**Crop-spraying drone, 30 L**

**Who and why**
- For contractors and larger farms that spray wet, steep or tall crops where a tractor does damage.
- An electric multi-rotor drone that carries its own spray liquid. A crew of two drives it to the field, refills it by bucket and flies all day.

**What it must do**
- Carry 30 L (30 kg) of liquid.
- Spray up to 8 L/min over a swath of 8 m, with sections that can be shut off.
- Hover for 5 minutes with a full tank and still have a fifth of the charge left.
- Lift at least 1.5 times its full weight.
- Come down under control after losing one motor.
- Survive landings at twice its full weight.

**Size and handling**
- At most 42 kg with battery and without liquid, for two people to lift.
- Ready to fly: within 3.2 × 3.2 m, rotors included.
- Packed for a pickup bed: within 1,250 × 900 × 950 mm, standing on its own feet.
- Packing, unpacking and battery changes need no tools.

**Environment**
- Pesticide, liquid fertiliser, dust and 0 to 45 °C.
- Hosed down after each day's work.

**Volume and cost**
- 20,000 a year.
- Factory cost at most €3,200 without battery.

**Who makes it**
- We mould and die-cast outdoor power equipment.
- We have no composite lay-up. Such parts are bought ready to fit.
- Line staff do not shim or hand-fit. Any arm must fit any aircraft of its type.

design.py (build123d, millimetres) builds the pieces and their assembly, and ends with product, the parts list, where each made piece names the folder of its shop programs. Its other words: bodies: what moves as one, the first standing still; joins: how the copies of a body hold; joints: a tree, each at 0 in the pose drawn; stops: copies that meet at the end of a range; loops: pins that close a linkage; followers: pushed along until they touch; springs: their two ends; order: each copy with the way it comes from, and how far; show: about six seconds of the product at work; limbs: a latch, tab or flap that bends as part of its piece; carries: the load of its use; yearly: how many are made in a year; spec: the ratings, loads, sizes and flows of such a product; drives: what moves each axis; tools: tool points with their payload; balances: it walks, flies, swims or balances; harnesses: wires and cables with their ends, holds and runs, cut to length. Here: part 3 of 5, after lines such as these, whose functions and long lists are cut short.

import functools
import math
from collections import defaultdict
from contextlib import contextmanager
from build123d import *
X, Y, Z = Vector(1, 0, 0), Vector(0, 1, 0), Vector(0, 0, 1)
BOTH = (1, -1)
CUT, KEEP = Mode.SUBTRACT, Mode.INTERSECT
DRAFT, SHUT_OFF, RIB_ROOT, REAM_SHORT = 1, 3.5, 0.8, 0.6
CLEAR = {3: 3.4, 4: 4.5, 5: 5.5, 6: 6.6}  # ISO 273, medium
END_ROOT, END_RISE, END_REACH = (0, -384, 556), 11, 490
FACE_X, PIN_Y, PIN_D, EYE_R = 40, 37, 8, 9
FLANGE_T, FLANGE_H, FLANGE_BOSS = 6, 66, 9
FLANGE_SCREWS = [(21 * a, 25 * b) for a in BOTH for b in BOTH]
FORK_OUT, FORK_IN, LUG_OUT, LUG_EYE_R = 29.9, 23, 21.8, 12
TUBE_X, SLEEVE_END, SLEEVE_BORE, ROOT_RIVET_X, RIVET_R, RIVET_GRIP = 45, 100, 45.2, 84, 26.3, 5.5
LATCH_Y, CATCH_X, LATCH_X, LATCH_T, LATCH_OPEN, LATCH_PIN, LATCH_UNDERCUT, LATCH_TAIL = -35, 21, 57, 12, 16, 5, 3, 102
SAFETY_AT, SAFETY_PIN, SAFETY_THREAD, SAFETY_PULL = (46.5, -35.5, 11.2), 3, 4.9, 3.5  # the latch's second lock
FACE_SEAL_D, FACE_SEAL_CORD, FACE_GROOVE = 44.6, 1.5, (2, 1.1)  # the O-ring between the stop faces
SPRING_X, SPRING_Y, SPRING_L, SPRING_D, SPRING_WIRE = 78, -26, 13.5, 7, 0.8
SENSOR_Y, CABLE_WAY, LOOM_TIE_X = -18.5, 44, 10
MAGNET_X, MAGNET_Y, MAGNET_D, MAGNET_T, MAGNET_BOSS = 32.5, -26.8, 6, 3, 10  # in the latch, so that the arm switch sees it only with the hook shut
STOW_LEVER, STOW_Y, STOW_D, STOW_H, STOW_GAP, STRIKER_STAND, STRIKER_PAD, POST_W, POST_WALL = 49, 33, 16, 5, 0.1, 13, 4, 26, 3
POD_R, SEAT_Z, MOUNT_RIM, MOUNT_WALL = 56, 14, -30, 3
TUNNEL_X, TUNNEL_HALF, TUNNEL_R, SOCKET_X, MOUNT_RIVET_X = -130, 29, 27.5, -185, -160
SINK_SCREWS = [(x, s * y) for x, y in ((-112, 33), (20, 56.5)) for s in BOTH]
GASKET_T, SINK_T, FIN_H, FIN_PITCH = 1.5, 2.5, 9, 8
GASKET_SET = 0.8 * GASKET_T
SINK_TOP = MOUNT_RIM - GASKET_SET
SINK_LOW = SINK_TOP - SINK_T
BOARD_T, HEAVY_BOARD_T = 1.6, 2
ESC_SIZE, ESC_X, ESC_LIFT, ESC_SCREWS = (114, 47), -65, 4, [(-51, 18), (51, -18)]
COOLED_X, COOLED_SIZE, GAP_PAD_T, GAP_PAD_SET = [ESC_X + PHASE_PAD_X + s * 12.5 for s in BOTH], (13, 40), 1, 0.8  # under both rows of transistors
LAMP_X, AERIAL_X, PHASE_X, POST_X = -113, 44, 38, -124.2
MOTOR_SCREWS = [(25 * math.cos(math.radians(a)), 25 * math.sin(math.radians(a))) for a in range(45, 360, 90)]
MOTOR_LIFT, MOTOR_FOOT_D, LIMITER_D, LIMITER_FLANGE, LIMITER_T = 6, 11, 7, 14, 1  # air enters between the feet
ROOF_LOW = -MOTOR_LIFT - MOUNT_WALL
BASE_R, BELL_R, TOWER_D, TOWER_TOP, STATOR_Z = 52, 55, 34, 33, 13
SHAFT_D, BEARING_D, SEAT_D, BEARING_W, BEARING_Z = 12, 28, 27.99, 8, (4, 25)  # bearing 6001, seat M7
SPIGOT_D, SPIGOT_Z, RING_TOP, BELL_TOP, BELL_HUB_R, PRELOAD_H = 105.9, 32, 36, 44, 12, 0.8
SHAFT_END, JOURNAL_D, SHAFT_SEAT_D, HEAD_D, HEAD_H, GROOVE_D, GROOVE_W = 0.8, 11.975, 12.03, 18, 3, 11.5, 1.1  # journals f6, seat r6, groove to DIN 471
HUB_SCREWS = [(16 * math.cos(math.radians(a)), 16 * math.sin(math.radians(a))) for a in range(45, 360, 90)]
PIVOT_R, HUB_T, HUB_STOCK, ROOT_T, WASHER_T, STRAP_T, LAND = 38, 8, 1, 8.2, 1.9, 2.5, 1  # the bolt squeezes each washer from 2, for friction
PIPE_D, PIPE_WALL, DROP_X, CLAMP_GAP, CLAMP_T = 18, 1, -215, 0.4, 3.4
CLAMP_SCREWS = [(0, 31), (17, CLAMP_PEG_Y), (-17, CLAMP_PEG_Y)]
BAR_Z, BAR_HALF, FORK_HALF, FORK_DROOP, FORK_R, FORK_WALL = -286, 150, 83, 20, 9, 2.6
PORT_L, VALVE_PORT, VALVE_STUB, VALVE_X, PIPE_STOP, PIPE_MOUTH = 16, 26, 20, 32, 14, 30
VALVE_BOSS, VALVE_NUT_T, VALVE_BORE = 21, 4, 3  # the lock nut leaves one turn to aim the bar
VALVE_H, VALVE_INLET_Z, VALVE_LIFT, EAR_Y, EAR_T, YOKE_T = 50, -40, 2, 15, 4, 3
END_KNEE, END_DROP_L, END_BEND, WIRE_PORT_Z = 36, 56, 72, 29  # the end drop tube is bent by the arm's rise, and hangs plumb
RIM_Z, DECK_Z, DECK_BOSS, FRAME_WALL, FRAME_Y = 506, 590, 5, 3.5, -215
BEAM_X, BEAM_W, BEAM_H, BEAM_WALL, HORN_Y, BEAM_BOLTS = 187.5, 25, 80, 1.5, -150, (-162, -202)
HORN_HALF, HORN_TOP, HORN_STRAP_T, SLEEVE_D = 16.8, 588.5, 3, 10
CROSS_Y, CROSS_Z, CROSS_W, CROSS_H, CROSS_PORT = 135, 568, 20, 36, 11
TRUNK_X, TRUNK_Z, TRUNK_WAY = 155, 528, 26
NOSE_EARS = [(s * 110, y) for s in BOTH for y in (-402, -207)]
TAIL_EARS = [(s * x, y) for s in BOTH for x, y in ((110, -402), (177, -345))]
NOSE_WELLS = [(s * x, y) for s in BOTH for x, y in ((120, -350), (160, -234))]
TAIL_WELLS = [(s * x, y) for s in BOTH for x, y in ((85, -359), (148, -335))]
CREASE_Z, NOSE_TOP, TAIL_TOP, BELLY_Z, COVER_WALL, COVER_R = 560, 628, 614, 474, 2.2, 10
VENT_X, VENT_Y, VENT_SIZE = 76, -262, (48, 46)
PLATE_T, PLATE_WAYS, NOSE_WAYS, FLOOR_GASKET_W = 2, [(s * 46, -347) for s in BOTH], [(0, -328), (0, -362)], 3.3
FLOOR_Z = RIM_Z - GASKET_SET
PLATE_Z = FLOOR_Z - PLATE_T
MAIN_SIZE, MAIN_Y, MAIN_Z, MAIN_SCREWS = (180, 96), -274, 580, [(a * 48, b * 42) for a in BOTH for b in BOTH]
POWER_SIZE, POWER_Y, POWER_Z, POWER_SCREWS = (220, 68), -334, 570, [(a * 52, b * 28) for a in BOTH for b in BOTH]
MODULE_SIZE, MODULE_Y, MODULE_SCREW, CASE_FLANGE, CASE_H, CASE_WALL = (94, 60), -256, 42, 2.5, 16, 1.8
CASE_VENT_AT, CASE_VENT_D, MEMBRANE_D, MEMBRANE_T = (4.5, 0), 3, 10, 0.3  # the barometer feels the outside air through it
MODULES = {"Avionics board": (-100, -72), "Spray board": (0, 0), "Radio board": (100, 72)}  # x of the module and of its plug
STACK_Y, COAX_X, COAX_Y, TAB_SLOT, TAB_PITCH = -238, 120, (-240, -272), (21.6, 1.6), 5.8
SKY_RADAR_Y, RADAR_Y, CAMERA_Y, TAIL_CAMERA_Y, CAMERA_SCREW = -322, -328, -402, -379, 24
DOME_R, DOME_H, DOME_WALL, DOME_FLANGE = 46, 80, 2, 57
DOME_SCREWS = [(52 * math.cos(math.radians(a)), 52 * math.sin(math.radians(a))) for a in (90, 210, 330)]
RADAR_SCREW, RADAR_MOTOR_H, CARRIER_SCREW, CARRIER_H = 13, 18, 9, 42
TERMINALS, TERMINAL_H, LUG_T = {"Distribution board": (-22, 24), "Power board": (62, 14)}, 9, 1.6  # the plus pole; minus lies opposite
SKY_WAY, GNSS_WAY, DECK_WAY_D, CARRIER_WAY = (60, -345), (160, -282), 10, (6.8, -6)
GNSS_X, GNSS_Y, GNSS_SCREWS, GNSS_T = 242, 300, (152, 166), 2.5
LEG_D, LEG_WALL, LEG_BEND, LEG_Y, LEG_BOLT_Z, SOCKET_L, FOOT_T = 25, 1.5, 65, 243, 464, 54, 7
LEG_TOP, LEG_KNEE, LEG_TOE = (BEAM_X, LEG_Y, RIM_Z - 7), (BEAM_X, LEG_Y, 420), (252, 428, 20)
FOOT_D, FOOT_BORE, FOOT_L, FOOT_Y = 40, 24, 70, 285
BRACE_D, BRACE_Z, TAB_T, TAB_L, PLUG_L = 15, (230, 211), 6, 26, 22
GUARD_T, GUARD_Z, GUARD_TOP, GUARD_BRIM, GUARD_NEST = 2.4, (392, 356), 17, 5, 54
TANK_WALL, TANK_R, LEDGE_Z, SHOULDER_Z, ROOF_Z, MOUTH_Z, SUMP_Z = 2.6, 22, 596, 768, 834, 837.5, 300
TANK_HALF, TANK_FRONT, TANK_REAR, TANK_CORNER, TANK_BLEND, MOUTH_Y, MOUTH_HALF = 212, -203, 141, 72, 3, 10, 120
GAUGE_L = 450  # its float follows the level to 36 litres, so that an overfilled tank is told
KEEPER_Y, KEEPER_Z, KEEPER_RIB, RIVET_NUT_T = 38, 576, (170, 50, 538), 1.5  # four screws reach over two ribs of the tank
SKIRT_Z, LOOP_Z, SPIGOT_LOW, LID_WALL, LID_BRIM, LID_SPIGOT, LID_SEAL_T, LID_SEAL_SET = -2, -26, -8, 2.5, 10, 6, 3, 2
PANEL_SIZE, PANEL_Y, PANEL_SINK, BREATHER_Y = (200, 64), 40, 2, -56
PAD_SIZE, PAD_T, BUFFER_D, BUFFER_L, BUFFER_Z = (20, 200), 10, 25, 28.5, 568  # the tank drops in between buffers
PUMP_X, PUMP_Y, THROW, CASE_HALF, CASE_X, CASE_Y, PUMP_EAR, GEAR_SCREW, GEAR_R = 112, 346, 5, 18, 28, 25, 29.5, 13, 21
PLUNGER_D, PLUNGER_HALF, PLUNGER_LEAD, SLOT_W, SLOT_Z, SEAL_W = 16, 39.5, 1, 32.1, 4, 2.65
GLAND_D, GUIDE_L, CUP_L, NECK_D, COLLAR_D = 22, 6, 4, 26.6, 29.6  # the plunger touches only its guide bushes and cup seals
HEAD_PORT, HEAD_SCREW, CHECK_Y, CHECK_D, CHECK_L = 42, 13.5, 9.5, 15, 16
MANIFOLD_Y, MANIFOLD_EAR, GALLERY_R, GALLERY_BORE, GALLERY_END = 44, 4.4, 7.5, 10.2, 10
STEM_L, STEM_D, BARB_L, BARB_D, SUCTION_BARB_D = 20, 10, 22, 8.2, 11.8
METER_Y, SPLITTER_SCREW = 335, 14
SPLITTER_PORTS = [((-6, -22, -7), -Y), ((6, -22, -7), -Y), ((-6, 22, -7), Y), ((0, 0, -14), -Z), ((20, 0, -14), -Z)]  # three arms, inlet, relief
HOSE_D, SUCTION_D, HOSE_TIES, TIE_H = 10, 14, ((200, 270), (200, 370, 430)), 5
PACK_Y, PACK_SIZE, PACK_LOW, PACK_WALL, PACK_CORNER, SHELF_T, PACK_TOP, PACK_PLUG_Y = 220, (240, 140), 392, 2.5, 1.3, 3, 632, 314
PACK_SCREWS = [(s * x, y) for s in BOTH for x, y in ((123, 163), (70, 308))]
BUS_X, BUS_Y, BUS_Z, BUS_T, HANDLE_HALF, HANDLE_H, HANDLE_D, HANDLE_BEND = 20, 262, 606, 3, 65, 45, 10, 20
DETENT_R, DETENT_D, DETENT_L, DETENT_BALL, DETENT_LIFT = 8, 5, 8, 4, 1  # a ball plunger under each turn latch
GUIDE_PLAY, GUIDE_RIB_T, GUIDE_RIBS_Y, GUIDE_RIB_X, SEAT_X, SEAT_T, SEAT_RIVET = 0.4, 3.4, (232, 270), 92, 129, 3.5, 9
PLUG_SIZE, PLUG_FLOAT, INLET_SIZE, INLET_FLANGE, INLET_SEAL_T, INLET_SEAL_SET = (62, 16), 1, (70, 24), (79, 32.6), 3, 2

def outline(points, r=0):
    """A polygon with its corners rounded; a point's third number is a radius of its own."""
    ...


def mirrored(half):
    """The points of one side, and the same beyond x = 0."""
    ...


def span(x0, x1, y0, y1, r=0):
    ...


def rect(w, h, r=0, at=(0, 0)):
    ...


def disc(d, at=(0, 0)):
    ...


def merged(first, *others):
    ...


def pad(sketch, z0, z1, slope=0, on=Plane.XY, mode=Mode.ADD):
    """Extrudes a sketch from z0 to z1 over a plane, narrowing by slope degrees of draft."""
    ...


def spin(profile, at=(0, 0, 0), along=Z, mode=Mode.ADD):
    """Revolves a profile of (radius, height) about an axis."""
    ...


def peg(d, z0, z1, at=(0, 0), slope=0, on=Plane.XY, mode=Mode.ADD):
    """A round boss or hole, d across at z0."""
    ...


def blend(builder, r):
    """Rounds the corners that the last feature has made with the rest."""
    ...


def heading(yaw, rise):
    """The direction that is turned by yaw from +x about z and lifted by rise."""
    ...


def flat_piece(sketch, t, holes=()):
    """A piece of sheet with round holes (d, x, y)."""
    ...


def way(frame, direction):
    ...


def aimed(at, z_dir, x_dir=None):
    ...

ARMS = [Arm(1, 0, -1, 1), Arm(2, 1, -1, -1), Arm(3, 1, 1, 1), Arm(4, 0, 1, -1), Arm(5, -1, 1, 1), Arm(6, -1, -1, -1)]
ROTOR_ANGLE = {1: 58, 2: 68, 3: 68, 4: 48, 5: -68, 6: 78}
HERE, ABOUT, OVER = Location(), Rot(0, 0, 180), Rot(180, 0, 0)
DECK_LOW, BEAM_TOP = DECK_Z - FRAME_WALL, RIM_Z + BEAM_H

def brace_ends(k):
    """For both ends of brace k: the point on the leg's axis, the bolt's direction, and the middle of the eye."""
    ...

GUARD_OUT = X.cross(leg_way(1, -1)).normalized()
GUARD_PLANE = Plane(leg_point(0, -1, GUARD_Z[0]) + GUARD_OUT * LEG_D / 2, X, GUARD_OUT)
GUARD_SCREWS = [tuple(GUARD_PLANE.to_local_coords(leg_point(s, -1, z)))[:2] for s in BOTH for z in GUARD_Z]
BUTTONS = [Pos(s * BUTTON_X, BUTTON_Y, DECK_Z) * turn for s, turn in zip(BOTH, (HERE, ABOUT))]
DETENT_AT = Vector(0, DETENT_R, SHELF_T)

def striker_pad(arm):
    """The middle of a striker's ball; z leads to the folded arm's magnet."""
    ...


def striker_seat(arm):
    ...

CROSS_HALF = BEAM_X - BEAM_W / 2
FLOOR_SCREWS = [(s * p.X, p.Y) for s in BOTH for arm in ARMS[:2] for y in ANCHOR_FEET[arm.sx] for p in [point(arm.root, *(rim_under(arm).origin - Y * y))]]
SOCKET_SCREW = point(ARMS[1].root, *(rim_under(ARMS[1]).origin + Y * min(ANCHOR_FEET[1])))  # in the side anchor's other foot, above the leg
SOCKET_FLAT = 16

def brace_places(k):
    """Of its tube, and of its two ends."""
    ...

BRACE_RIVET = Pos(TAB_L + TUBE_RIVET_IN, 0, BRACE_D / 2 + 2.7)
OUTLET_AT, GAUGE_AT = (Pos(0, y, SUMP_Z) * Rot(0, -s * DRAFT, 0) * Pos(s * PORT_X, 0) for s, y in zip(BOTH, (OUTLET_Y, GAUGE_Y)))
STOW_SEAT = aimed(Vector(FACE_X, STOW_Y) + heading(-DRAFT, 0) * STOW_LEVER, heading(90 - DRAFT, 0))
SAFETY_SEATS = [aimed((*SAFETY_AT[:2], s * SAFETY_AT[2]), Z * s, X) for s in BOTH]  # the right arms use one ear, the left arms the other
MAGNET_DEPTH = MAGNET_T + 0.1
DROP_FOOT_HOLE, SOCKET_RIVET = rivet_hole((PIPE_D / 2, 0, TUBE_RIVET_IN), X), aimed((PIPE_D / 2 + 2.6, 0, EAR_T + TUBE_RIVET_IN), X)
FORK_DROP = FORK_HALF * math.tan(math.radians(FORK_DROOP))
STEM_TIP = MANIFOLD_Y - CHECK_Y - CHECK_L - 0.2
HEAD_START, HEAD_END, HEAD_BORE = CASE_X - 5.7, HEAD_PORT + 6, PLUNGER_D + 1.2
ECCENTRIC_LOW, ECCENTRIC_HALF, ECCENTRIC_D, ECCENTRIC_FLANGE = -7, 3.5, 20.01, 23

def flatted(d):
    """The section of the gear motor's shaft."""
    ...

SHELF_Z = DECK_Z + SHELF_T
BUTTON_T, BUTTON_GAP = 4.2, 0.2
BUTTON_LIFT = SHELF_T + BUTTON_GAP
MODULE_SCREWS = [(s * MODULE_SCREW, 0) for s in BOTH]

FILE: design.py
def make_dome_gasket():
    return flat_piece(disc(2 * DOME_FLANGE), GASKET_T, [(2 * (DOME_R - DOME_WALL), 0, 0), *((CLEAR[3], *at) for at in DOME_SCREWS)])


def make_radar_base():
    holes = [(CLEAR[3], *at) for at in DOME_SCREWS] + [(CLEAR[3], s * RADAR_SCREW, 0) for s in BOTH]
    return flat_piece(disc(2 * DOME_FLANGE), PLATE_T, holes + [(10, 0, 0)])


def dome_skin(wall=0):
    with BuildPart() as skin:
        spin([(0, 0), (DOME_R - wall, 0), (DOME_R - 2 - wall, wall - DOME_H, 36 - wall), (0, wall - DOME_H)])
    return skin.part


def make_radar_dome():
    with BuildPart() as dome:
        add(dome_skin())
        peg(2 * DOME_FLANGE, 0, -2.5, slope=2)
        blend(dome, 1.5)
        add(dome_skin(DOME_WALL), mode=CUT)
        for at in DOME_SCREWS:
            peg(CLEAR[3], 0, -2.5, at, mode=CUT)
    return dome.part


def make_radar_carrier():
    """Its fin carries the antenna that sweeps the horizon, and on its end the one that measures the height over the crop."""
    fin = outline(mirrored([(13, 1.3, 2), (13, -10, 0.6), (10.6, -10, 0.6), (10.6, -1.3, 1.2)]))
    with BuildPart() as carrier:
        peg(36, 0, 2.5, slope=2)
        pad(fin, 1, CARRIER_H, DRAFT / 2)
        blend(carrier, 1)
        for s in BOTH:
            peg(CLEAR[3], 0, 2.5, (0, s * CARRIER_SCREW), mode=CUT)
        peg(5, 0, 2.5, CARRIER_WAY, mode=CUT)
    return carrier.part


# ---------------------------------------------------------------- standard parts
def hexagon(across):
    return outline([tuple(heading(60 * k, 0) * (across / math.sqrt(3)))[:2] for k in range(6)])


def turned(profile):
    with BuildPart() as part:
        spin(profile)
    return part.part


def socket_screw(shank, head_d, head_h, key, crown=0.4):
    r = head_d / 2
    with BuildPart() as screw:
        spin([*shank, (r, 0), (r, head_h - crown), (r - 1.1 * crown, head_h), (0, head_h)])
        pad(hexagon(key), head_h, 0.45 * head_h, mode=CUT)
    return screw.part


def plain_shank(d, length):
    return [(0, -length), (0.38 * d, -length), (d / 2, 0.12 * d - length), (d / 2, 0)]


def cap_screw(d, length):
    """ISO 4762"""
    return socket_screw(plain_shank(d, length), 1.5 * d + 1, d, {3: 2.5, 4: 3, 5: 4, 6: 5}[d])


def button_screw(d, length):
    """ISO 7380"""
    head_d, key = {3: (5.7, 2), 5: (9.5, 3), 6: (10.5, 4)}[d]
    return socket_screw(plain_shank(d, length), head_d, 0.55 * d, key, 0.37 * d)


def make_tank_keeper():
    """ISO 4017"""
    with BuildPart() as screw:
        spin([*plain_shank(6, 45), (0, 0)])
        pad(hexagon(10), 0, 4)
    return screw.part


def shoulder_screw(d, length, thread, thread_l, head_d, head_h, key):
    shank = [(r, z - length) for r, z in plain_shank(thread, thread_l)] + [(d / 2 - 0.015, -length), (d / 2 - 0.015, 0)]
    return socket_screw(shank, head_d, head_h, key)


def tapping_screw(d, length):
    with BuildPart() as screw:
        spin([(0, -length), (0.1 * d, -length), (d / 2, 0.8 * d - length), (d / 2, 0), (0.95 * d, 0), (0.95 * d, 0.48 * d), (0.62 * d, 0.83 * d), (0, 0.83 * d)])
        pad(merged(rect(d, 0.2 * d), rect(0.2 * d, d)), d, 0.38 * d, mode=CUT)
    return screw.part


def lock_nut(d):
    """ISO 10511"""
    across, high, total = {3: (5.5, 2.4, 3.9), 4: (7, 3.2, 5), 5: (8, 4.7, 6.2), 6: (10, 5.2, 7)}[d]
    with BuildPart() as nut:
        pad(hexagon(across), 0, high)
        peg(0.94 * across, high, total, slope=18)
        Hole(d / 2)
    return nut.part


def make_port_plug():
    """ISO 4026"""
    with BuildPart() as screw:
        spin([*plain_shank(6, 6), (0, 0)])
        pad(hexagon(3), 0, -3, mode=CUT)
    return screw.part


def blind_rivet(d, grip):
    """As set."""
    head = [(0, 0.12), (0.3, 0.12), (0.3, 0.42), (0.7, 0.35), (1.05, 0.15), (1.05, 0), (0.5, 0)]
    tail = [(0.5, 0), (0.72, -0.12), (0.72, -0.5), (0.52, -1), (0, -1)]
    return turned([*((d * r, d * z) for r, z in head), *((d * r, d * z - grip) for r, z in tail)])


def make_rivet_nut():
    """M6, as set."""
    return turned([(3.6, RIVET_NUT_T), (6.5, RIVET_NUT_T), (6.5, 0), (4.5, 0), (4.5, -BEAM_WALL), (5.8, -BEAM_WALL), (5.8, -BEAM_WALL - 1.7), (4.45, -BEAM_WALL - 1.7),
                   (4.45, -11), (3, -11), (3, -4.5), (3.6, -4.5)])


def make_compression_limiter():
    """Takes a motor screw's preload past the nylon."""
    r, bore = LIMITER_D / 2 + 0.03, CLEAR[4] / 2
    return turned([(bore, -LIMITER_T), (LIMITER_FLANGE / 2, -LIMITER_T), (LIMITER_FLANGE / 2, 0), (r, 0), (r, MOUNT_WALL - 0.3), (r - 0.2, MOUNT_WALL), (bore, MOUNT_WALL)])


def make_cup_seal():
    """Its lips look along z, and are drawn as they stand free."""
    r, wall = PLUNGER_D / 2, GLAND_D / 2
    return turned([(r + 0.1, 0), (wall - 0.1, 0), (wall + 0.2, CUP_L - 0.4), (wall - 0.7, CUP_L), (wall - 1.2, 2), (r + 1.2, 2), (r + 0.7, CUP_L), (r - 0.2, CUP_L - 0.4)])


def grommet(bore, d, t, lip=0.8):
    r = d / 2
    return turned([(bore / 2, -2), (r + lip - 1, -2), (r + lip, 0), (r, 0), (r, t), (r + 2, t), (r + 2, t + 2), (bore / 2, t + 2)])


def make_pot_magnet():
    return turned([(0, -6), (2, -6), (2, 0), (STOW_D / 2, 0, 0.5), (STOW_D / 2, STOW_H), (0, STOW_H)])


def make_striker_stud():
    with BuildPart() as stud:
        spin([(0, -10), (2.5, -10), (2.5, 0), (3.5, 0), (3.5, 7), (1.6, 9), (1.6, STRIKER_STAND), (0, STRIKER_STAND)])
        pad(hexagon(10), 0, 4)
        with Locations((0, 0, STRIKER_STAND)):
            Sphere(3)
    return stud.part


def make_striker_pad():
    """It swivels on the stud's ball, and so lies flat on the magnet."""
    with BuildPart() as swivel:
        spin([(0, -2), (4.5, -2), (STOW_D / 2, 1.5), (STOW_D / 2, STRIKER_PAD), (0, STRIKER_PAD)])
        Sphere(3.02, mode=CUT)
    return swivel.part


def make_circlip():
    """DIN 471, 12 x 1"""
    with BuildPart() as ring:
        with BuildSketch():
            with Locations((0, 0.36)):
                Circle(7.2)
            with Locations((0, -6.5)):
                RectangleRounded(9, 4, 1.5)
            Circle(GROOVE_D / 2, mode=CUT)
            Rectangle(3.3, 12, align=(Align.CENTER, Align.MAX), mode=CUT)
        extrude(amount=1)
    return ring.part


def o_ring(bore, cord):
    with BuildPart() as ring:
        Torus((bore + cord) / 2, cord / 2)
    return ring.part


# ---------------------------------------------------------------- bought units
def make_stator():
    """36 wound teeth on a hub with a solid web."""
    with BuildPart() as stator:
        spin([(TOWER_D / 2 + 0.02, STATOR_Z), (50, STATOR_Z), (50, STATOR_Z + 18), (31, STATOR_Z + 18), (31, STATOR_Z + 4), (20, STATOR_Z + 4),
              (20, STATOR_Z + 16), (TOWER_D / 2 + 0.02, STATOR_Z + 16)])
        with BuildSketch(Plane.XY.offset(STATOR_Z - 3.5)):
            with PolarLocations(41, 36):
                Rectangle(14, 5.2)
        extrude(amount=25)
        peg(12, ROOF_LOW, STATOR_Z, (PHASE_X, 0))  # the sleeve over its three leads
    return stator.part


def make_magnet_ring():
    return turned([(50.6, STATOR_Z), (53, STATOR_Z), (53, 10), (BELL_R - 0.2, 10), (BELL_R - 0.2, RING_TOP), (53, RING_TOP), (53, STATOR_Z + 18), (50.6, STATOR_Z + 18)])


VALVE_SEAT = VALVE_INLET_Z - 4


def make_valve():
    with BuildPart() as valve:
        pad(rect(25, 39, 9), 0, -28)
        spin([(0, -28), (12, -28), (12, 3 - VALVE_H), (9, -VALVE_H), (5, -VALVE_H), (5, -VALVE_H - VALVE_STUB), (0, -VALVE_H - VALVE_STUB)])
        peg(15, 0, -22, (0, VALVE_INLET_Z), on=Plane.YZ)
        spin([(0, 0), (2.5, 0), (2.5, 10), (STEM_D / 2, 10), (STEM_D / 2, 23), (0, 23)], (0, 0, VALVE_INLET_Z), -X, CUT)
        spin([(0, -14), (4.05, -14), (4.05, -35), (6, -35), (6, VALVE_SEAT), (VALVE_BORE / 2, VALVE_SEAT), (VALVE_BORE / 2, -80), (0, -80)], mode=CUT)
        for s in BOTH:
            peg(3, 0, -8, (0, s * EAR_Y), mode=CUT)
    return valve.part


def make_valve_core():
    return turned([(0, VALVE_SEAT), (4, VALVE_SEAT), (4, -14 - VALVE_LIFT), (0, -14 - VALVE_LIFT)])


def make_safety_body():
    with BuildPart() as body:
        pad(hexagon(8), 0, 3)
        peg(6, 0, -SAFETY_THREAD)
        Hole(SAFETY_PIN / 2 + 0.03)
    return body.part


def make_safety_pin():
    r, tip = SAFETY_PIN / 2, -SAFETY_THREAD - SAFETY_PULL
    return turned([(0, tip), (r - 0.3, tip), (r, tip + 0.3), (r, 3), (4, 3), (4, 9), (6, 12, 1), (6, 15, 1.5), (0, 15)])


def make_detent_sleeve():
    r = DETENT_D / 2 + 0.03
    return turned([(0, -DETENT_L), (r - 0.3, -DETENT_L), (r, 0.5 - DETENT_L), (r, 0), (DETENT_BALL / 2 + 0.03, 0), (DETENT_BALL / 2 + 0.03, -DETENT_BALL), (0, -DETENT_BALL)])


def make_detent_ball():
    with BuildPart() as ball:
        with Locations(Z * (DETENT_LIFT - DETENT_BALL / 2)):
            Sphere(DETENT_BALL / 2)
    return ball.part


def make_stem_elbow():
    with BuildPart() as elbow:
        peg(STEM_D + 0.04, 0, STEM_L, on=Plane.YZ)
        spin([(0, -7), (7, -7, 3), (7, 18), (5.5, 18), (5.5, 20), (7, 20), (7, BARB_L), (0, BARB_L)])
        peg(6, 0, STEM_L, on=Plane.YZ, mode=CUT)
        peg(6.5, -4, BARB_L, mode=CUT)
    return elbow.part


def make_nozzle():
    with BuildPart() as nozzle:
        spin([(0, -7), (5, -7), (5, 0), (12, 0), (12, 15, 3), (5, 15), (4, 21), (0, 21)])
        pad(rect(34, 4, 1.5), 1, 14)
        spin([(0, -8), (2.5, -8), (2.5, 17), (0.6, 19), (0.6, 22), (0, 22)], mode=CUT)
        pad(rect(12, 1.6), 22, 19.8, mode=CUT)
    return nozzle.part


def make_gear_motor():
    with BuildPart() as motor:
        spin([(3.05, 2), (6, 2), (6, 0), (GEAR_R, 0), (GEAR_R, -28), (GEAR_R - 0.6, -28.5), (GEAR_R, -29), (GEAR_R, -80, 2), (0, -80), (0, -14), (3.05, -14)])
        for s in BOTH:
            peg(3, 0, -7, (s * GEAR_SCREW, 0), mode=CUT)
    return motor.part


def make_gear_motor_shaft():
    with BuildPart() as shaft:
        peg(6, -14, CASE_HALF + ECCENTRIC_LOW)
        pad(flatted(6), CASE_HALF + ECCENTRIC_LOW, CASE_HALF + ECCENTRIC_HALF)
    return shaft.part


def make_check_valve():
    """The liquid passes along z, from the seat to the cage."""
    r = CHECK_D / 2 + 0.02
    return turned([(4, 0), (r - 0.5, 0), (r, 1.2), (r, CHECK_L - 1.2), (r - 0.5, CHECK_L), (5, CHECK_L), (5, 4), (4, 4)])


def barb(at, along, d=8, length=16):
    """A hose tail under its union nut."""
    r = d / 2
    spin([(0, -1), (r, -1), (r, length - 12), (r + 1.9, length - 12), (r + 1.9, length), (0.65 * r, length), (0.65 * r, 0), (0, 0)], at, along)


def make_flow_meter():
    with BuildPart() as meter:
        pad(rect(60, 56, 8), 0, -30)
        for s in BOTH:
            peg(3, 0, -8, (s * 20, 0), mode=CUT)
            for t in BOTH:
                barb((s * 18, t * 17, -30), -Z)
    return meter.part


def make_splitter():
    with BuildPart() as block:
        pad(merged(rect(24, 44, 4), span(0, 28, -8, 8, 4)), 0, -14)
        spin([(0, 0), (6, 0), (6, 22), (4.5, 22), (4.5, 28, 1), (0, 28)], (20, 0, -7), Y)  # holds the relief valve's spring
        for at, along in SPLITTER_PORTS:
            barb(at, along)
        for s in BOTH:
            peg(CLEAR[4], 0, -14, (0, s * SPLITTER_SCREW), mode=CUT)
    return block.part


def make_tank_outlet():
    """A bulkhead with a strainer above, and below it two hose tails for the pumps and two for the relief valves."""
    with BuildPart() as outlet:
        spin([(0, -24), (21, -24, 3), (21, 0), (16, 0), (16, 16), (14, 16), (13, 60), (0, 60)])
        for s in BOTH:
            barb((s * 9, 14, -13), Y, SUCTION_BARB_D, 26)
            barb((s * 20, 0, -13), X * s)
        for k in range(5):
            spin([(12, 20 + 8 * k), (15, 20 + 8 * k), (15, 25 + 8 * k), (12, 25 + 8 * k)], mode=CUT)
    return outlet.part


def make_level_gauge():
    return turned([(0, -14), (21, -14, 3), (21, 0), (16, 0), (16, 16), (5, 16), (5, 22), (14, 22, 4), (14, 50, 4), (5, 50), (5, GAUGE_L), (0, GAUGE_L)])


def make_bulkhead_nut():
    return flat_piece(hexagon(41), 7, [(32, 0, 0)])


def make_camera():
    with BuildPart() as camera:
        pad(rect(66, 24, 6), 0, -26)
        fillet(camera.edges().group_by(Axis.Z)[0], 3)
        for x, d, out in ((0, 17, 17), (-20, 12, 13.5), (20, 12, 13.5)):
            peg(d, 0, out, (x, -12), on=Plane.XZ)
        for s in BOTH:
            peg(3, 0, -8, (s * CAMERA_SCREW, 0), mode=CUT)
    return camera.part


def make_sky_radar():
    with BuildPart() as radar:
        pad(rect(70, 16, 5), 0, 3)
        pad(rect(48, 34, 5), 0, 20, 3)
        for s in BOTH:
            peg(CLEAR[3], 0, 3, (s * 30, 0), mode=CUT)
    return radar.part


def make_satellite_antenna():
    with BuildPart() as antenna:
        spin([(0, 0), (18, 0), (18, 10), (16, 12), (15, 42, 6), (0, 42)])
        for s in BOTH:
            peg(3, 0, 7, (0, s * 10), mode=CUT)
    return antenna.part


def make_radio_aerial():
    return turned([(0, 7), (3, 7), (3, 0), (8, 0), (8, -14), (6.5, -18), (5, -88, 3), (0, -88)])


def make_radar_motor():
    with BuildPart() as stator:
        spin([(0, 0), (18, 0), (18, 7), (14, 7), (14, 11), (0, 11)])
        for s in BOTH:
            peg(3, 0, 6.8, (s * RADAR_SCREW, 0), mode=CUT)
    return stator.part


def make_radar_rotor():
    with BuildPart() as rotor:
        spin([(0, 11.05), (14.05, 11.05), (14.05, 7.5), (18, 7.5), (18, RADAR_MOTOR_H), (0, RADAR_MOTOR_H)])
        for s in BOTH:
            peg(3, RADAR_MOTOR_H, RADAR_MOTOR_H - 6.3, (0, s * CARRIER_SCREW), mode=CUT)
    return rotor.part


def patch_array(w, h, columns, rows):
    with BuildPart() as antenna:
        pad(rect(w, h, 4), 0, 7)
        with Locations((0, 0, 7)), GridLocations(11, 9, columns, rows):
            Box(5, 4, 0.6)
    return antenna.part


def make_cell_block():
    """Fourteen pouch cells side by side, under their management board."""
    floor = PACK_LOW + PACK_WALL
    with BuildPart() as block:
        pad(rect(214, 114), floor, 584)
        with BuildSketch(Plane.XY.offset(floor)):
            with GridLocations(15.8, 0, 14, 1):
                RectangleRounded(15, 122, 3)
        extrude(amount=184)
        pad(rect(190, 110, 5), 584, BUS_Z - 6)
        for s in BOTH:
            peg(16, BUS_Z - 7, BUS_Z, (s * BUS_X, BUS_Y - PACK_Y))
            peg(5, BUS_Z, BUS_Z - 9, (s * BUS_X, BUS_Y - PACK_Y), mode=CUT)
    return block.part

def make_battery_plug():
    with BuildPart() as plug:
        pad(rect(74, 24, 3), SHELF_Z, BUS_Z)
        pad(rect(*PLUG_SIZE, 2.5), SHELF_Z, POWER_Z + 4)
        chamfer(plug.edges().group_by(Axis.Z)[0], 2)
        for s in BOTH:
            peg(5, BUS_Z, BUS_Z - 9, (s * BUS_X, 0), mode=CUT)
    return plug.part


def make_battery_socket():
    with BuildPart() as socket:
        pad(rect(*INLET_SIZE, 3), POWER_Z, DECK_Z - 0.5)
        pad(rect(*INLET_FLANGE, 6), DECK_LOW - INLET_SEAL_SET - 2, DECK_LOW - INLET_SEAL_SET)
        pad(rect(*(v + 2 * PLUG_FLOAT for v in PLUG_SIZE), 2), DECK_Z, POWER_Z + 3.5, mode=CUT)
    return socket.part


STACK_H, HEADER_H = 8.5, 2.5


def make_module_socket():
    with BuildPart() as socket:
        pad(rect(15.3, 5), 0, STACK_H)
        with Locations((0, 0, STACK_H)), GridLocations(2.54, 2.54, 6, 2):
            Box(0.64, 0.64, 13, mode=CUT)
    return socket.part


def make_module_header():
    with BuildPart() as header:
        pad(rect(15.3, 5), 0, -HEADER_H)
        with Locations((0, 0, -HEADER_H - 2.5)), GridLocations(2.54, 2.54, 6, 2):
            Box(0.64, 0.64, 7)
    return header.part


def make_board_terminal():
    return flat_piece(rect(12, 12, 1), TERMINAL_H, [(5, 0, 0)])


def make_tie_mount():
    with BuildPart() as mount:
        pad(rect(19, 19, 2), 0, 1.5)
        pad(rect(8, 10), 1, TIE_H)
        pad(rect(20, 5), 1.5, 3.5, mode=CUT)
    return mount.part


# ---------------------------------------------------------------- places, in the order of assembly
PLACES, BODIES, JOINS, STEPS, BODY = defaultdict(list), defaultdict(list, frame=[]), [], [[]], ["frame"]


def copy(piece, place=HERE, **joins):
    """Notes one more copy of a piece on the current body, and how it is joined to others."""
    PLACES[piece].append(place)
    name = f"{piece}-{len(PLACES[piece])}"
    BODIES[BODY[-1]].append(name)
    JOINS.extend([name, other, kind] for kind, others in joins.items() for other in ([others] if isinstance(others, str) else others))
    return name


def put(names, *moves, **more):
    """A step of the order; the moves lead from the place outward."""
    how = {"path": list(moves)} if len(moves) > 1 else {"from": moves[0].normalized(), "travel": round(moves[0].length)}
    STEPS[-1].append({"put": names, **(how if STEPS[-1] else {}), **more})


def fit(piece, place=HERE, out=Z * 40, **joins):
    """Adds a copy that comes from the direction out, in its own coordinates."""
    name = copy(piece, place, **joins)
    put([name], way(place, out))
    return name


def screws(piece, frame, spots=((0, 0),), travel=40):
    names = [copy(piece, frame * Pos(x, y)) for x, y in spots]
    put(names, way(frame, Z * travel))
    return names


@contextmanager
def group(name, *moves, **more):
    """What is built aside, and then goes in as one."""
    STEPS.append([])
    yield
    steps = STEPS.pop()
    STEPS[-1].append({"group": name, "steps": steps})
    put(["@" + name], *moves, **more)


@contextmanager
def on(body):
    BODY.append(body)
    yield
    BODY.pop()


def under(x=0, y=0, z=0):
    """A place that looks down."""
    return Pos(x, y, z) * Rot(0, 180, 0)


TIE_MOUNTS = {}


def stick(key, to, at, out, across):
    place = aimed(at, out, across)
    TIE_MOUNTS[key] = fit("Tie mount", place, Z * 20, glue=to), place


def handed(kind, arm):
    return {0: f"End {kind}", 1: f"Side {kind} A", -1: f"Side {kind} B"}[arm.sx]


CORNERS = [(sx, sy, turn, [(0, -sy * y) for y in BEAM_BOLTS]) for sx in BOTH for sy, turn in zip(BOTH, (ABOUT, HERE))]
TUB_BACK = Plane((0, FRAME_Y, RIM_Z), -X, heading(90, DRAFT)).location


def build_frame():
    """It stays in its jig until the floor plates are on, and the frame bolts are drawn tight on the leg sockets."""
    fit("Crossbeam", Pos(0, CROSS_Y, CROSS_Z))
    for s in BOTH:
        at = aimed((s * SEAT_X, CROSS_Y + CROSS_W / 2, CROSS_Z), Y, -X)
        seat = fit("Battery seat", at)
        for t in BOTH:
            fit("Blind rivet", at * Pos(t * SEAT_RIVET, 0, SEAT_T), stake=seat)
    for s, turn in zip(BOTH, (HERE, ABOUT)):
        beam = fit("Side beam", turn * Pos(BEAM_X, 0, RIM_Z + BEAM_H / 2), X * 40)
        for t in BOTH:
            fit("Rivet nut", turn * aimed((BEAM_X + BEAM_W / 2, t * KEEPER_Y, KEEPER_Z), X), stake=beam)
        for key, y in (("rear", 110), ("middle", 0), ("front", -110)):
            stick((key, s), beam, (s * CROSS_HALF, y, TRUNK_Z), X * -s, Z * -s)
        screws("Screw M5x14", aimed((s * (CROSS_HALF + BEAM_WALL), CROSS_Y, CROSS_Z), X * s, Z), [(b * CROSS_PORT, 0) for b in BOTH], 60)
    fit("Front frame", out=Z * 120)
    fit("Rear frame", ABOUT, Z * 120)
    fit("Radar grommet", Pos(*SKY_WAY, DECK_LOW))
    for k, (s, at) in enumerate(zip(BOTH, BUTTONS), 1):
        fit("Antenna grommet", Pos(s * GNSS_WAY[0], -GNSS_WAY[1], DECK_LOW))
        fit("Insert", at, press="Rear frame-1")  # knurled, and pressed in hot
        sleeve = copy("Detent sleeve", at * Pos(DETENT_AT), press="Rear frame-1")
        with on(f"detent {k}"):
            put([sleeve, copy("Detent ball", at * Pos(DETENT_AT))], Z * 20)
    for arm in ARMS:
        base = fit("Hinge base", arm.hinge, X * 60)
        fit(handed("anchor", arm), arm.root, Z * -120)
        screws("Screw M5x16", arm.hinge * aimed((FLANGE_T, 0, 0), X, Y), FLANGE_SCREWS, 70)
        fit("Arm switch", arm.hinge * aimed((FACE_X - 0.5, SENSOR_Y, 0), X), Z * 60, glue=base)
    for sx, sy, turn, bolts in CORNERS:
        fit("Horn strap", Pos(sx * BEAM_X, 0, HORN_TOP) * turn)
        screws("Screw M5x100", Pos(sx * BEAM_X, 0, HORN_TOP + HORN_STRAP_T), bolts, 120)
        fit("Trunk grommet", turn * TUB_BACK * Pos(sx * TRUNK_X, TRUNK_Z - RIM_Z, -FRAME_WALL), Z * 30)
    for turn in (HERE, ABOUT):
        fit("Splitter", turn * Pos(-BEAM_X, 0, RIM_Z), Z * -60)
        screws("Tapping screw 3.9x22", turn * under(-BEAM_X, 0, RIM_Z - 14), [(0, s * SPLITTER_SCREW) for s in BOTH])


def build_strikers():
    for arm in (arm for arm in ARMS if arm.sx):
        seat = striker_seat(arm)
        put([copy("Striker stud", seat), copy("Striker pad", striker_pad(arm))], way(seat, Z * 30))
        put([copy("Nut M5", seat * under(z=-POST_WALL))], way(seat, Z * -8), Z * -90)


def build_undercarriage():
    for sx, sy, turn, bolts in CORNERS:
        screws("Beam sleeve", Pos(sx * BEAM_X, 0, BEAM_TOP - BEAM_WALL) * under(), bolts, 90)
        fit("Leg socket", Pos(sx * BEAM_X, sy * LEG_Y, RIM_Z) * turn, Z * -60)
        screws("Screw M5x14", under(sx * SOCKET_SCREW.X, -sy * SOCKET_SCREW.Y, LEG_TOP[2]), travel=80)
        screws("Nut M5", under(sx * BEAM_X, 0, RIM_Z - FOOT_T), bolts, 60)
    for k, turn in enumerate((HERE, ABOUT)):
        with group(f"skid {k + 1}", Z * -80):
            skid = fit("Skid", turn)
            for s in BOTH:
                foot = copy("Foot", turn * aimed((LEG_TOE[0], s * FOOT_Y - FOOT_L / 2, LEG_TOE[2]), Y), press=skid)
                STEPS[-1].append({"put": [foot], "along": skid})
        for s in BOTH:
            screws("Screw M5x40", turn * aimed((BEAM_X + SOCKET_FLAT, s * LEG_Y, LEG_BOLT_Z), X), travel=60)
            screws("Nut M5", turn * aimed((BEAM_X - SOCKET_FLAT, s * LEG_Y, LEG_BOLT_Z), -X), travel=20)
    for k, piece in enumerate(("Upper brace", "Lower brace")):
        ends = brace_ends(k)
        along, middle = (ends[0][2] - ends[1][2]).normalized(), (ends[0][2] + ends[1][2]) / 2
        with group(piece.lower(), Z * -400, turn={"at": middle, "axis": Z, "angle": math.copysign(3, along.cross(ends[0][1]).Z)}):
            stock, places = brace_places(k)
            brace = fit(piece, stock)
            for at in places:
                fit("Tube rivet", at * BRACE_RIVET, stake=fit("Brace end", at, X * -40, glue=brace))
        for axis, bolt, eye in ends:
            screws("Screw M5x40", aimed(eye + bolt * TAB_T / 2, bolt), travel=50)
            screws("Nut M5", aimed(axis - bolt * LEG_D / 2, -bolt), travel=20)
    put([copy("Splash guard", GUARD_PLANE.location)], GUARD_OUT * 3, GUARD_PLANE.y_dir * -75, Y * -160, Z * -450)
    screws("Tapping screw 3.9x13", GUARD_PLANE.offset(GUARD_T).location, GUARD_SCREWS)


def build_motor(arm):
    """The shaft slides into its bearings, so that no press force crosses the balls; retaining compound sets under the wave washer's preload."""
    at, up = arm.motor, way(arm.motor, Z)
    spun = at * Rot(0, 0, ROTOR_ANGLE[arm.n])
    with group(f"motor {arm.n}", up * 60):
        base = fit("Motor base", at)
        for z, out in zip(BEARING_Z, (-up, up)):
            outer = copy("Motor bearing outer", at * Pos(0, 0, z), press=base)
            with on(f"rotor {arm.n}"):
                put([outer, copy("Motor bearing inner", at * Pos(0, 0, z), glue=f"Motor shaft-{arm.n}")], out * 30)
        fit("Stator", at, glue=base)
        with on(f"rotor {arm.n}"):
            fit("Preload washer", at * Pos(0, 0, TOWER_TOP))
            with group(f"bell {arm.n}", up * 60):
                bell = fit("Motor bell", spun)
                fit("Motor shaft", spun, Z * 60, press=bell)
                fit("Magnet ring", spun, Z * -50, glue=bell)
            fit("Circlip", spun * Pos(0, 0, BEARING_Z[0] - 1.05), Z * -20, snap=f"Motor shaft-{arm.n}")
    screws("Screw M4x14", at * under(z=ROOF_LOW - LIMITER_T), MOTOR_SCREWS, 60)


def fit_valve(at, port):
    k = len(PLACES["Valve"]) + 1
    with group(f"valve {k}", way(at, Z * 30)):
        valve = copy("Valve", at, glue=port)  # thread sealant seals it; the lock nut keeps the bar in line
        with on(f"valve {k}"):
            put([valve, copy("Valve core", at)], way(at, Z * 30))
        fit("Valve nut", at * Pos(0, 0, VALVE_BOSS - VALVE_PORT - VALVE_H), Z * -30)
    return valve


def build_bar(valve_at):
    """A valve with its tee, two bars, two elbows and two nozzles."""
    at = valve_at * Pos(0, 0, -VALVE_H - VALVE_PORT)
    tee = fit("Bar tee", at)
    for turn in (HERE, ABOUT):
        bar = fit("Nozzle bar", at * turn * aimed(X * PIPE_STOP, X), glue=tee)
        fit("Bar elbow", at * turn * under(BAR_HALF), X * -30, glue=bar)
        fit("Nozzle", at * turn * under(BAR_HALF, 0, -PORT_L))
    return fit_valve(valve_at, tee)


def build_fork(valve_at):
    at = valve_at * Pos(0, 0, -VALVE_H - VALVE_PORT)
    top = fit("Fork top", at, weld=fit("Fork bottom", at))
    for s in BOTH:
        fit("Nozzle", at * under(s * FORK_HALF, 0, -FORK_DROP - PORT_L))
    return fit_valve(valve_at, top)


def side_valve(arm):
    return arm.tip * Pos(DROP_X, 0, BAR_Z + VALVE_PORT + VALVE_H)


def end_drop(arm):
    """The foot of an end arm's drop tube. All that hangs on it folds within 517 of the hinge pin, which stands 527 high."""
    return arm.tip * Pos(0, 0, SINK_LOW - EAR_T - END_KNEE) * Rot(0, END_RISE, 0) * Pos(0, 0, -END_DROP_L)


def end_valve(arm, x):
    return end_drop(arm) * Pos(x, 0, -EAR_T - YOKE_T) * Rot(0, 0, 90)


EARS = [(0, s * EAR_Y) for s in BOTH]


def build_side_sprayer(arm):
    at = side_valve(arm)
    with group(f"nozzle bar {arm.n}", way(at, Z * -60)):
        valve = build_bar(at)
        fit("Stem elbow", at * Pos(-10 - STEM_L, 0, VALVE_INLET_Z), X * -30, press=valve)  # the inlet's collet and O-ring hold it
        socket = fit("Drop socket", at)
        screws("Screw M3x10", at * Pos(0, 0, EAR_T), EARS)
        fit("Side drop tube", at * Pos(0, 0, EAR_T), glue=socket)
        fit("Tube rivet", at * SOCKET_RIVET, Z * 20, stake=socket)
    half = arm.tip * aimed((DROP_X, 0, 0), -Y, X)
    for turn in (HERE, Rot(0, 180, 0)):
        fit("Drop clamp", half * turn)
    screws("Screw M3x12", half * Pos(0, 0, CLAMP_T), CLAMP_SCREWS)
    screws("Nut M3", half * under(z=-CLAMP_T), CLAMP_SCREWS)


def build_end_sprayer(arm):
    top, yoke_at = arm.tip * under(z=SINK_LOW), end_valve(arm, 0) * Rot(0, 0, -90)
    upper = fit("Drop socket", top)
    screws("Screw M3x8", top * Pos(0, 0, EAR_T), EARS)
    with group(f"nozzle carrier {arm.n}", way(top, Z * 60)):
        fit("Valve yoke", yoke_at)
        valves = []
        for k, s in enumerate(BOTH):
            with group(f"fork {arm.n}.{k + 1}", way(top, Z * 40)):
                valves.append(build_fork(end_valve(arm, s * VALVE_X)))
            screws("Screw M3x10", end_valve(arm, s * VALVE_X) * Pos(0, 0, YOKE_T), EARS)
        inlets = end_valve(arm, 0) * aimed((-10 - STEM_L, 0, VALVE_INLET_Z), X, Y)
        build_manifold("Fork manifold", inlets, VALVE_X, press=valves)  # the inlets' collets and O-rings hold it
        lower = fit("Drop socket", yoke_at * Pos(0, 0, YOKE_T))
        screws("Screw M3x8", yoke_at * Pos(0, 0, YOKE_T + EAR_T), EARS)
        fit("End drop tube", yoke_at * Pos(0, 0, YOKE_T + EAR_T), glue=[lower, upper])
        fit("Tube rivet", yoke_at * Pos(0, 0, YOKE_T) * SOCKET_RIVET, Z * 20, stake=lower)
    fit("Tube rivet", top * SOCKET_RIVET, Z * 14, stake=upper)


def build_manifold(piece, at, spread, **joins):
    with group(f"{piece.lower()} {len(PLACES[piece]) + 1}", way(at, Z * -40)):
        body = fit(piece, at, **joins)
        fit("Manifold cap", at * aimed((spread + GALLERY_END, 0, 0), X), weld=body)
        # the hose's end lies between barb and ferrule
        fit("Suction ferrule" if piece == "Suction manifold" else "Hose ferrule", at * aimed((0, BARB_L, 0), -Y), Z * -20, crimp=body)
        for s in BOTH * (spread == HEAD_PORT):
            fit("Stem seal", at * Pos(s * spread, 0, STEM_TIP - SEAL_W / 2))


def build_arm(arm):
    h, n = arm.hinge, arm.n
    with on(f"arm {n}"), group(f"arm {n}", way(h, X * 80)):
        root = fit("Arm root", h)
        for s in BOTH:
            fit("Hinge bush", h * aimed((FACE_X, PIN_Y, s * LUG_OUT), Z * s), press=root)
        if arm.sx:
            fit("Pot magnet", h * STOW_SEAT)
        fit("Hinge seal", h * aimed((FACE_X + FACE_GROOVE[1] - FACE_SEAL_CORD / 2, 0, 0), X), Z * -20, press=root)  # stretched into its groove
        stock = fit(handed("tube", arm), arm.root, X * 80, glue=root)
        mount = fit("Motor mount", arm.tip, X * 80, glue=stock)
        for s in BOTH:
            fit("Blind rivet", h * aimed((ROOT_RIVET_X, 0, s * RIVET_R), Z * s), stake=root)
            fit("Blind rivet", arm.tip * aimed((MOUNT_RIVET_X, s * RIVET_R, 0), Y * s), stake=mount)
        fit("Latch spring", h * aimed((SPRING_X, SPRING_Y, 0), -Y))
        with on(f"latch {n}"), group(f"latch {n}", way(h, Y * -30)):
            latch = fit("Latch", h)
            fit("Magnet", h * aimed((MAGNET_X, MAGNET_Y - MAGNET_DEPTH, 0), Y), Z * 20, glue=latch)  # potted in epoxy, its marked north pole outward
        fit("Latch pin", h * Pos(LATCH_X, LATCH_Y, -11), press=root)
        safety = copy("Safety body", h * SAFETY_SEATS[arm.sx < 0])
        with on(f"safety {n}"):
            put([safety, copy("Safety pin", PLACES["Safety body"][-1])], way(PLACES["Safety body"][-1], Z * 30))
        fit("Phase seal", arm.motor * Pos(PHASE_X, 0, ROOF_LOW), Z * -60, press=mount)
        for x, y in MOTOR_SCREWS:
            fit("Compression limiter", arm.motor * Pos(x, y, ROOF_LOW), Z * -60, press=mount)
        build_motor(arm)
        if arm.sx:
            build_side_sprayer(arm)
    fit("Hinge pin", h * Pos(FACE_X, PIN_Y, FORK_OUT), Z * 90)
    fit("Nut M6", h * under(FACE_X, PIN_Y, FORK_OUT - 60), Z * 20)
    fit("Latch pin", h * Pos(CATCH_X, LATCH_Y, -11), press=f"Hinge base-{n}")


def build_sink(arm):
    at = arm.tip
    sink = fit("Heat sink", at)
    fit("Front lamp lens" if arm.sx and arm.sy < 0 else "Lamp lens", at * Pos(LAMP_X, 0, SINK_LOW), Z * -30, glue=sink)
    if arm.sx and arm.sy < 0:
        fit("Radio aerial", at * Pos(AERIAL_X, 0, SINK_LOW), Z * -30)
    else:
        fit("Port plug", at * under(AERIAL_X, 0, SINK_LOW))
    if arm.sx:
        fit("Port plug", at * under(z=SINK_LOW))
    else:
        fit("Wire bush", at * under(z=SINK_TOP + 4), Z * -30, press=sink)
        build_end_sprayer(arm)
    for x in COOLED_X:
        fit("Thermal pad", at * Pos(x, 0, SINK_TOP + ESC_LIFT - GAP_PAD_SET), glue=sink)
    fit("Mount gasket", at * Pos(0, 0, SINK_TOP))


def close_mount(arm):
    """Feed and phase leads are soldered while both sides of the board are free; then its sink goes under it."""
    at = arm.tip
    with on(f"arm {arm.n}"):
        with group(f"speed controller {arm.n}", way(at, Z * -60)):
            fit("Speed controller", esc_place(arm))
            with group(f"heat sink {arm.n}", way(at, Z * -60)):
                build_sink(arm)
            screws("Screw M3x8", esc_place(arm) * Pos(0, 0, BOARD_T), ESC_SCREWS)
        screws("Tapping screw 2.9x13", at * Pos(0, 0, SINK_LOW) * OVER, SINK_SCREWS)


def esc_place(arm):
    return arm.tip * Pos(ESC_X, 0, SINK_TOP + ESC_LIFT)


def hub_place(arm):
    return arm.motor * Pos(0, 0, BELL_TOP) * Rot(0, 0, ROTOR_ANGLE[arm.n])


def build_propeller(arm):
    at, strap_z = hub_place(arm), HUB_T + ROOT_T + 2 * WASHER_T
    with on(f"rotor {arm.n}"):
        fit("Blade hub", at)
        screws("Screw M4x14", at * Pos(0, 0, HUB_T), HUB_SCREWS)
        for letter, turn in zip("ab", (HERE, ABOUT)):
            pivot = at * turn * Pos(PIVOT_R, 0, HUB_T)
            fit("Blade sleeve", pivot)
            fit("Blade washer", pivot)
            with on(f"blade {arm.n}{letter}"):
                fit("Blade CCW" if arm.hand > 0 else "Blade CW", pivot * Pos(0, 0, WASHER_T))
            fit("Blade washer", pivot * Pos(0, 0, WASHER_T + ROOT_T))
        fit("Blade strap", at * Pos(0, 0, strap_z))
        screws("Blade bolt", at * Pos(0, 0, strap_z + STRAP_T), [(s * PIVOT_R, 0) for s in BOTH])


MAIN_AT, POWER_AT = under(0, MAIN_Y, MAIN_Z), ABOUT * under(0, POWER_Y, POWER_Z)  # both carry their sockets upward
MODULE_Z = DECK_Z + GASKET_SET


def build_electronics():
    for piece, at, holes, sockets in (("Distribution board", MAIN_AT, MAIN_SCREWS, [("Module socket", Pos(x, STACK_Y, MAIN_Z)) for _, x in MODULES.values()]),
                                      ("Power board", POWER_AT, POWER_SCREWS, [("Battery socket", Pos(0, PACK_PLUG_Y))])):
        face, poles = at * Pos(0, 0, HEAVY_BOARD_T), [(s * TERMINALS[piece][0], TERMINALS[piece][1]) for s in BOTH]
        with group(piece.lower(), Z * -110):
            bare = fit(piece, at)
            for part, place in sockets + [("Board terminal", face * Pos(pole)) for pole in poles]:
                fit(part, place, solder=bare)
            if piece == "Power board":
                fit("Socket gasket", Pos(0, PACK_PLUG_Y, DECK_LOW - INLET_SEAL_SET))
        screws("Tapping screw 2.9x9.5", face, holes, 100)
        screws("Screw M5x10", face * Pos(0, 0, TERMINAL_H + LUG_T), poles, 100)
    for piece, (x, plug_x) in MODULES.items():
        fit("Module gasket", Pos(x, MODULE_Y, DECK_Z))
        with group(piece.lower(), Z * 40):
            module = fit(piece, Pos(x, MODULE_Y, MODULE_Z))
            fit("Module header", Pos(plug_x, STACK_Y, MODULE_Z), Z * -20, solder=module)
        fit("Module gasket", Pos(x, MODULE_Y, MODULE_Z + BOARD_T))
        at = Pos(x, MODULE_Y, MODULE_Z + BOARD_T + GASKET_SET)
        with group(f"module case {len(PLACES['Module case']) + 1}", Z * 40):
            case = fit("Module case", at)
            fit("Vent membrane", at * under(*CASE_VENT_AT, CASE_H - CASE_WALL), Z * 30, glue=case)  # self-adhesive
        screws("Tapping screw 2.9x13", at * Pos(0, 0, CASE_FLANGE), MODULE_SCREWS)
    fit("Upward radar", Pos(0, SKY_RADAR_Y, DECK_Z))
    screws("Tapping screw 2.9x9.5", Pos(0, SKY_RADAR_Y, DECK_Z + 3), [(s * 30, 0) for s in BOTH])
    for s, turn in zip(BOTH, (HERE, ABOUT)):
        at = Pos(s * GNSS_X, GNSS_Y, DECK_Z) * turn
        with group(f"satellite antenna {len(PLACES['Satellite antenna']) + 1}", Z * 40):
            fit("Antenna bracket", at)
            fit("Satellite antenna", at * Pos(0, 0, GNSS_T))
            screws("Screw M3x8", at * OVER, [(0, t * 10) for t in BOTH])
        screws("Tapping screw 3.9x13", at * Pos(0, 0, GNSS_T), [(x - GNSS_X, 0) for x in GNSS_SCREWS])


PUMPS = [Pos(s * PUMP_X, PUMP_Y, PLATE_Z - CASE_HALF) for s in BOTH]


def build_head(at):
    with group(f"pump head {len(PLACES['Pump head']) + 1}", way(at, X * 40)):
        head = fit("Pump head", at)
        fit("Plunger seal", at * aimed(X * (HEAD_START + GUIDE_L), X), Z * -30)
        fit("Plunger bush", at * aimed(X * HEAD_START, X), Z * -30, press=head)
    return head


def build_pump(k, at):
    face = at * Pos(0, 0, -CASE_HALF)
    with group(f"pump {k}", Z * -60):
        fit("Pump case", at * OVER)
        motor = copy("Pump motor", face)
        with on(f"pump {k}"):
            shaft = copy("Pump shaft", face)
        put([motor, shaft], Z * -40)
        screws("Screw M3x8", face * Pos(0, 0, 3), [(s * GEAR_SCREW, 0) for s in BOTH])
        with on(f"pump {k}"):
            eccentric = fit("Eccentric", at, press=shaft)
            fit("Pump bearing", at * Pos(0, THROW, -ECCENTRIC_HALF), press=eccentric)
        with group(f"pump heads {k}", Z * 40):
            with on(f"plunger {k}"):
                fit("Plunger", at)
            heads = [build_head(at * aimed((0, 0, 0), Y, X * s)) for s in BOTH]
            for t in BOTH:
                for s, head in zip(BOTH, heads):  # all four open toward +y
                    fit("Check valve", at * aimed((s * HEAD_PORT, t * (CHECK_Y + CHECK_L / 2) - CHECK_L / 2, 0), Y), Z * 40 * t, press=head)
                ports = at * aimed((0, t * MANIFOLD_Y, 0), Y * -t, X * -t)
                build_manifold("Delivery manifold" if t > 0 else "Suction manifold", ports, HEAD_PORT)
            for t, piece in zip(BOTH, ("Screw M4x100", "Nut M4")):
                screws(piece, at * aimed(Y * t * (MANIFOLD_Y + MANIFOLD_EAR / 2), Y * t, X), [(a * HEAD_PORT, b * HEAD_SCREW) for a in BOTH for b in BOTH], 110)
        fit("Pump case", at)
    screws("Screw M4x40", at * under(z=-CASE_HALF), [(0, s * PUMP_EAR) for s in BOTH], 90)


def build_tail():
    with group("pump deck", Z * -100):
        stick(("hose", 1), fit("Tail plate", ABOUT * Pos(0, 0, PLATE_Z)), (176, 315, PLATE_Z), -Z, -X)
        fit("Tail gasket", ABOUT * Pos(0, 0, FLOOR_Z), glue="Tail plate-1")  # self-adhesive
        for x, y in PLATE_WAYS:
            fit("Grommet", Pos(x, -y, PLATE_Z))
        for k, at in enumerate(PUMPS, 1):
            for s in BOTH:
                fit("Clinch nut", at * Pos(0, s * PUMP_EAR, CASE_HALF + PLATE_T), press="Tail plate-1")
            build_pump(k, at)
        fit("Flow meter", Pos(0, METER_Y, PLATE_Z), Z * -100)
        fit("Camera", ABOUT * Pos(0, TAIL_CAMERA_Y, PLATE_Z), Z * -60)
        screws("Screw M3x8", Pos(0, 0, FLOOR_Z), [(s * x, y) for s in BOTH for x, y in ((20, METER_Y), (CAMERA_SCREW, -TAIL_CAMERA_Y))])
    screws("Screw M5x10", ABOUT * under(z=PLATE_Z), FLOOR_SCREWS)
    screws("Tapping screw 3.9x13", ABOUT * under(z=PLATE_Z), TAIL_EARS)
    fit("Tail cover", ABOUT, Z * 90)
    screws("Tapping screw 3.9x13", ABOUT * Pos(0, 0, DECK_Z + COVER_WALL), TAIL_WELLS, 60)


RADAR_AT = under(0, RADAR_Y, BELLY_Z - PLATE_T)


def build_nose():
    with group("nose floor", Z * -80):
        fit("Nose gasket", Pos(0, 0, FLOOR_Z), glue=fit("Nose plate", Pos(0, 0, PLATE_Z)))  # self-adhesive
        for at in NOSE_WAYS:
            fit("Floor grommet", Pos(*at, PLATE_Z))
    screws("Screw M5x10", under(z=PLATE_Z), FLOOR_SCREWS)
    with group("belly", Z * -100):
        stick(("hose", -1), fit("Belly cover"), (-125, -325, BELLY_Z), -Z, X)
        with group("radar", Z * -40):
            fit("Radar base", RADAR_AT * Pos(0, 0, -PLATE_T))
            stator = copy("Radar motor", RADAR_AT)
            with on("radar"):
                put([stator, copy("Radar rotor", RADAR_AT)], Z * -30)
            screws("Screw M3x8", Pos(0, RADAR_Y, BELLY_Z), [(s * RADAR_SCREW, 0) for s in BOTH])
            with on("radar"):
                at = RADAR_AT * Pos(0, 0, RADAR_MOTOR_H)
                carrier = fit("Radar carrier", at)
                screws("Screw M3x8", at * Pos(0, 0, 2.5), [(0, s * CARRIER_SCREW) for s in BOTH], 50)
                fit("Radar antenna", at * aimed((0, 1.15, 24), heading(90, DRAFT / 2), X), glue=carrier)
                fit("Height antenna", at * Pos(0, -7, CARRIER_H), glue=carrier)
        fit("Dome gasket", RADAR_AT, Z * 100)
        fit("Radar dome", Pos(0, RADAR_Y, BELLY_Z - PLATE_T - GASKET_SET), Z * -100)
        screws("Tapping screw 2.9x13", RADAR_AT * Pos(0, 0, GASKET_SET + 2.5), DOME_SCREWS, 90)
        fit("Camera", Pos(0, CAMERA_Y, BELLY_Z), Z * -100)
        screws("Screw M3x8", Pos(0, CAMERA_Y, BELLY_Z + COVER_WALL), [(s * CAMERA_SCREW, 0) for s in BOTH], 100)
    screws("Tapping screw 3.9x13", under(z=PLATE_Z - COVER_WALL), NOSE_EARS, 50)
    cover = fit("Nose cover", out=Z * 100)
    screws("Tapping screw 3.9x13", Pos(0, 0, DECK_Z + COVER_WALL), NOSE_WELLS, 70)
    for s in BOTH:
        fit("Vent grille", Pos(s * VENT_X, VENT_Y, NOSE_TOP), glue=cover)


WASHER_SET = 1.7  # a tank washer, squeezed
LID_AT = Pos(0, MOUTH_Y, MOUTH_Z)


def build_tank():
    pads = [fit("Tank pad", Pos(s * BEAM_X, -15, BEAM_TOP), glue=f"Side beam-{k}") for k, s in enumerate(BOTH, 1)]
    for k, s in enumerate(BOTH, 1):
        fit("Tank buffer", TUB_BACK * Pos(s * 60, BUFFER_Z - RIM_Z), glue="Front frame-1")
        for y in (-100, 70):
            fit("Tank buffer", aimed((s * CROSS_HALF, y, BUFFER_Z), X * -s), glue=f"Side beam-{k}")
    with group("tank", Z * 400):
        fit("Tank", rests=pads)
        for piece, at in (("Tank outlet", OUTLET_AT), ("Level gauge", GAUGE_AT)):
            fit("Tank washer", at * Pos(0, 0, -WASHER_SET), Z * -20)
            fit(piece, at * Pos(0, 0, -WASHER_SET), Z * -(GAUGE_L + 20))
            put([copy("Bulkhead nut", at * Pos(0, 0, TANK_WALL + 0.4))], way(at, Z * (GAUGE_L + 40)), Y * 40, Z * 130)
    for nut in PLACES["Rivet nut"]:
        screws("Tank keeper", nut * Pos(0, 0, RIVET_NUT_T), travel=60)
    with on("lid"), group("lid", Z * 40):
        lid = fit("Tank lid", LID_AT)
        fit("Lid seal", LID_AT * Pos(0, 0, LID_SEAL_SET - LID_SEAL_T), Z * -40, press=lid)
        fit("Breather", LID_AT * Pos(0, BREATHER_Y, LID_SEAL_SET - PANEL_SINK), snap=lid)


def build_battery():
    with on("battery"), group("battery", Z * 450):
        case = fit("Battery case")
        fit("Cell block", Pos(0, PACK_Y), Z * 240, glue=case)
        fit("Battery plug", Pos(0, PACK_PLUG_Y), glue=case)
        for s in BOTH:
            fit("Bus bar", Pos(s * BUS_X, BUS_Y, BUS_Z))
        screws("Screw M5x10", Pos(0, 0, BUS_Z + BUS_T), [(s * BUS_X, y) for s in BOTH for y in (BUS_Y, PACK_PLUG_Y)])
        fit("Battery gasket", Pos(0, 0, SHELF_Z), glue=case)  # self-adhesive
        with group("battery lid", Z * 60):
            lid = fit("Battery lid")
            fit("Battery handle", Pos(0, PACK_Y, PACK_TOP))
            screws("Screw M5x14", under(0, PACK_Y, PACK_TOP - PACK_WALL), [(s * HANDLE_HALF, 0) for s in BOTH], 60)
            fit("Battery button", Pos(0, PACK_Y + 55, PACK_TOP), snap=lid)
        screws("Tapping screw 2.9x9.5", Pos(0, 0, SHELF_Z + 9 + PACK_WALL), PACK_SCREWS, 60)
    for k, button in enumerate(BUTTONS, 1):
        at = button * Pos(0, 0, BUTTON_LIFT)
        with on(f"turn latch {k}"):
            fit("Turn latch", at)
        fit("Wave washer", at * Pos(0, 0, BUTTON_T + 0.05))
        fit("Latch screw", at * Pos(0, 0, 5 - BUTTON_GAP))


build_frame()
build_strikers()
for each in ARMS:
    build_arm(each)
build_electronics()
for each in ARMS:
    close_mount(each)
build_tail()
build_nose()
build_undercarriage()
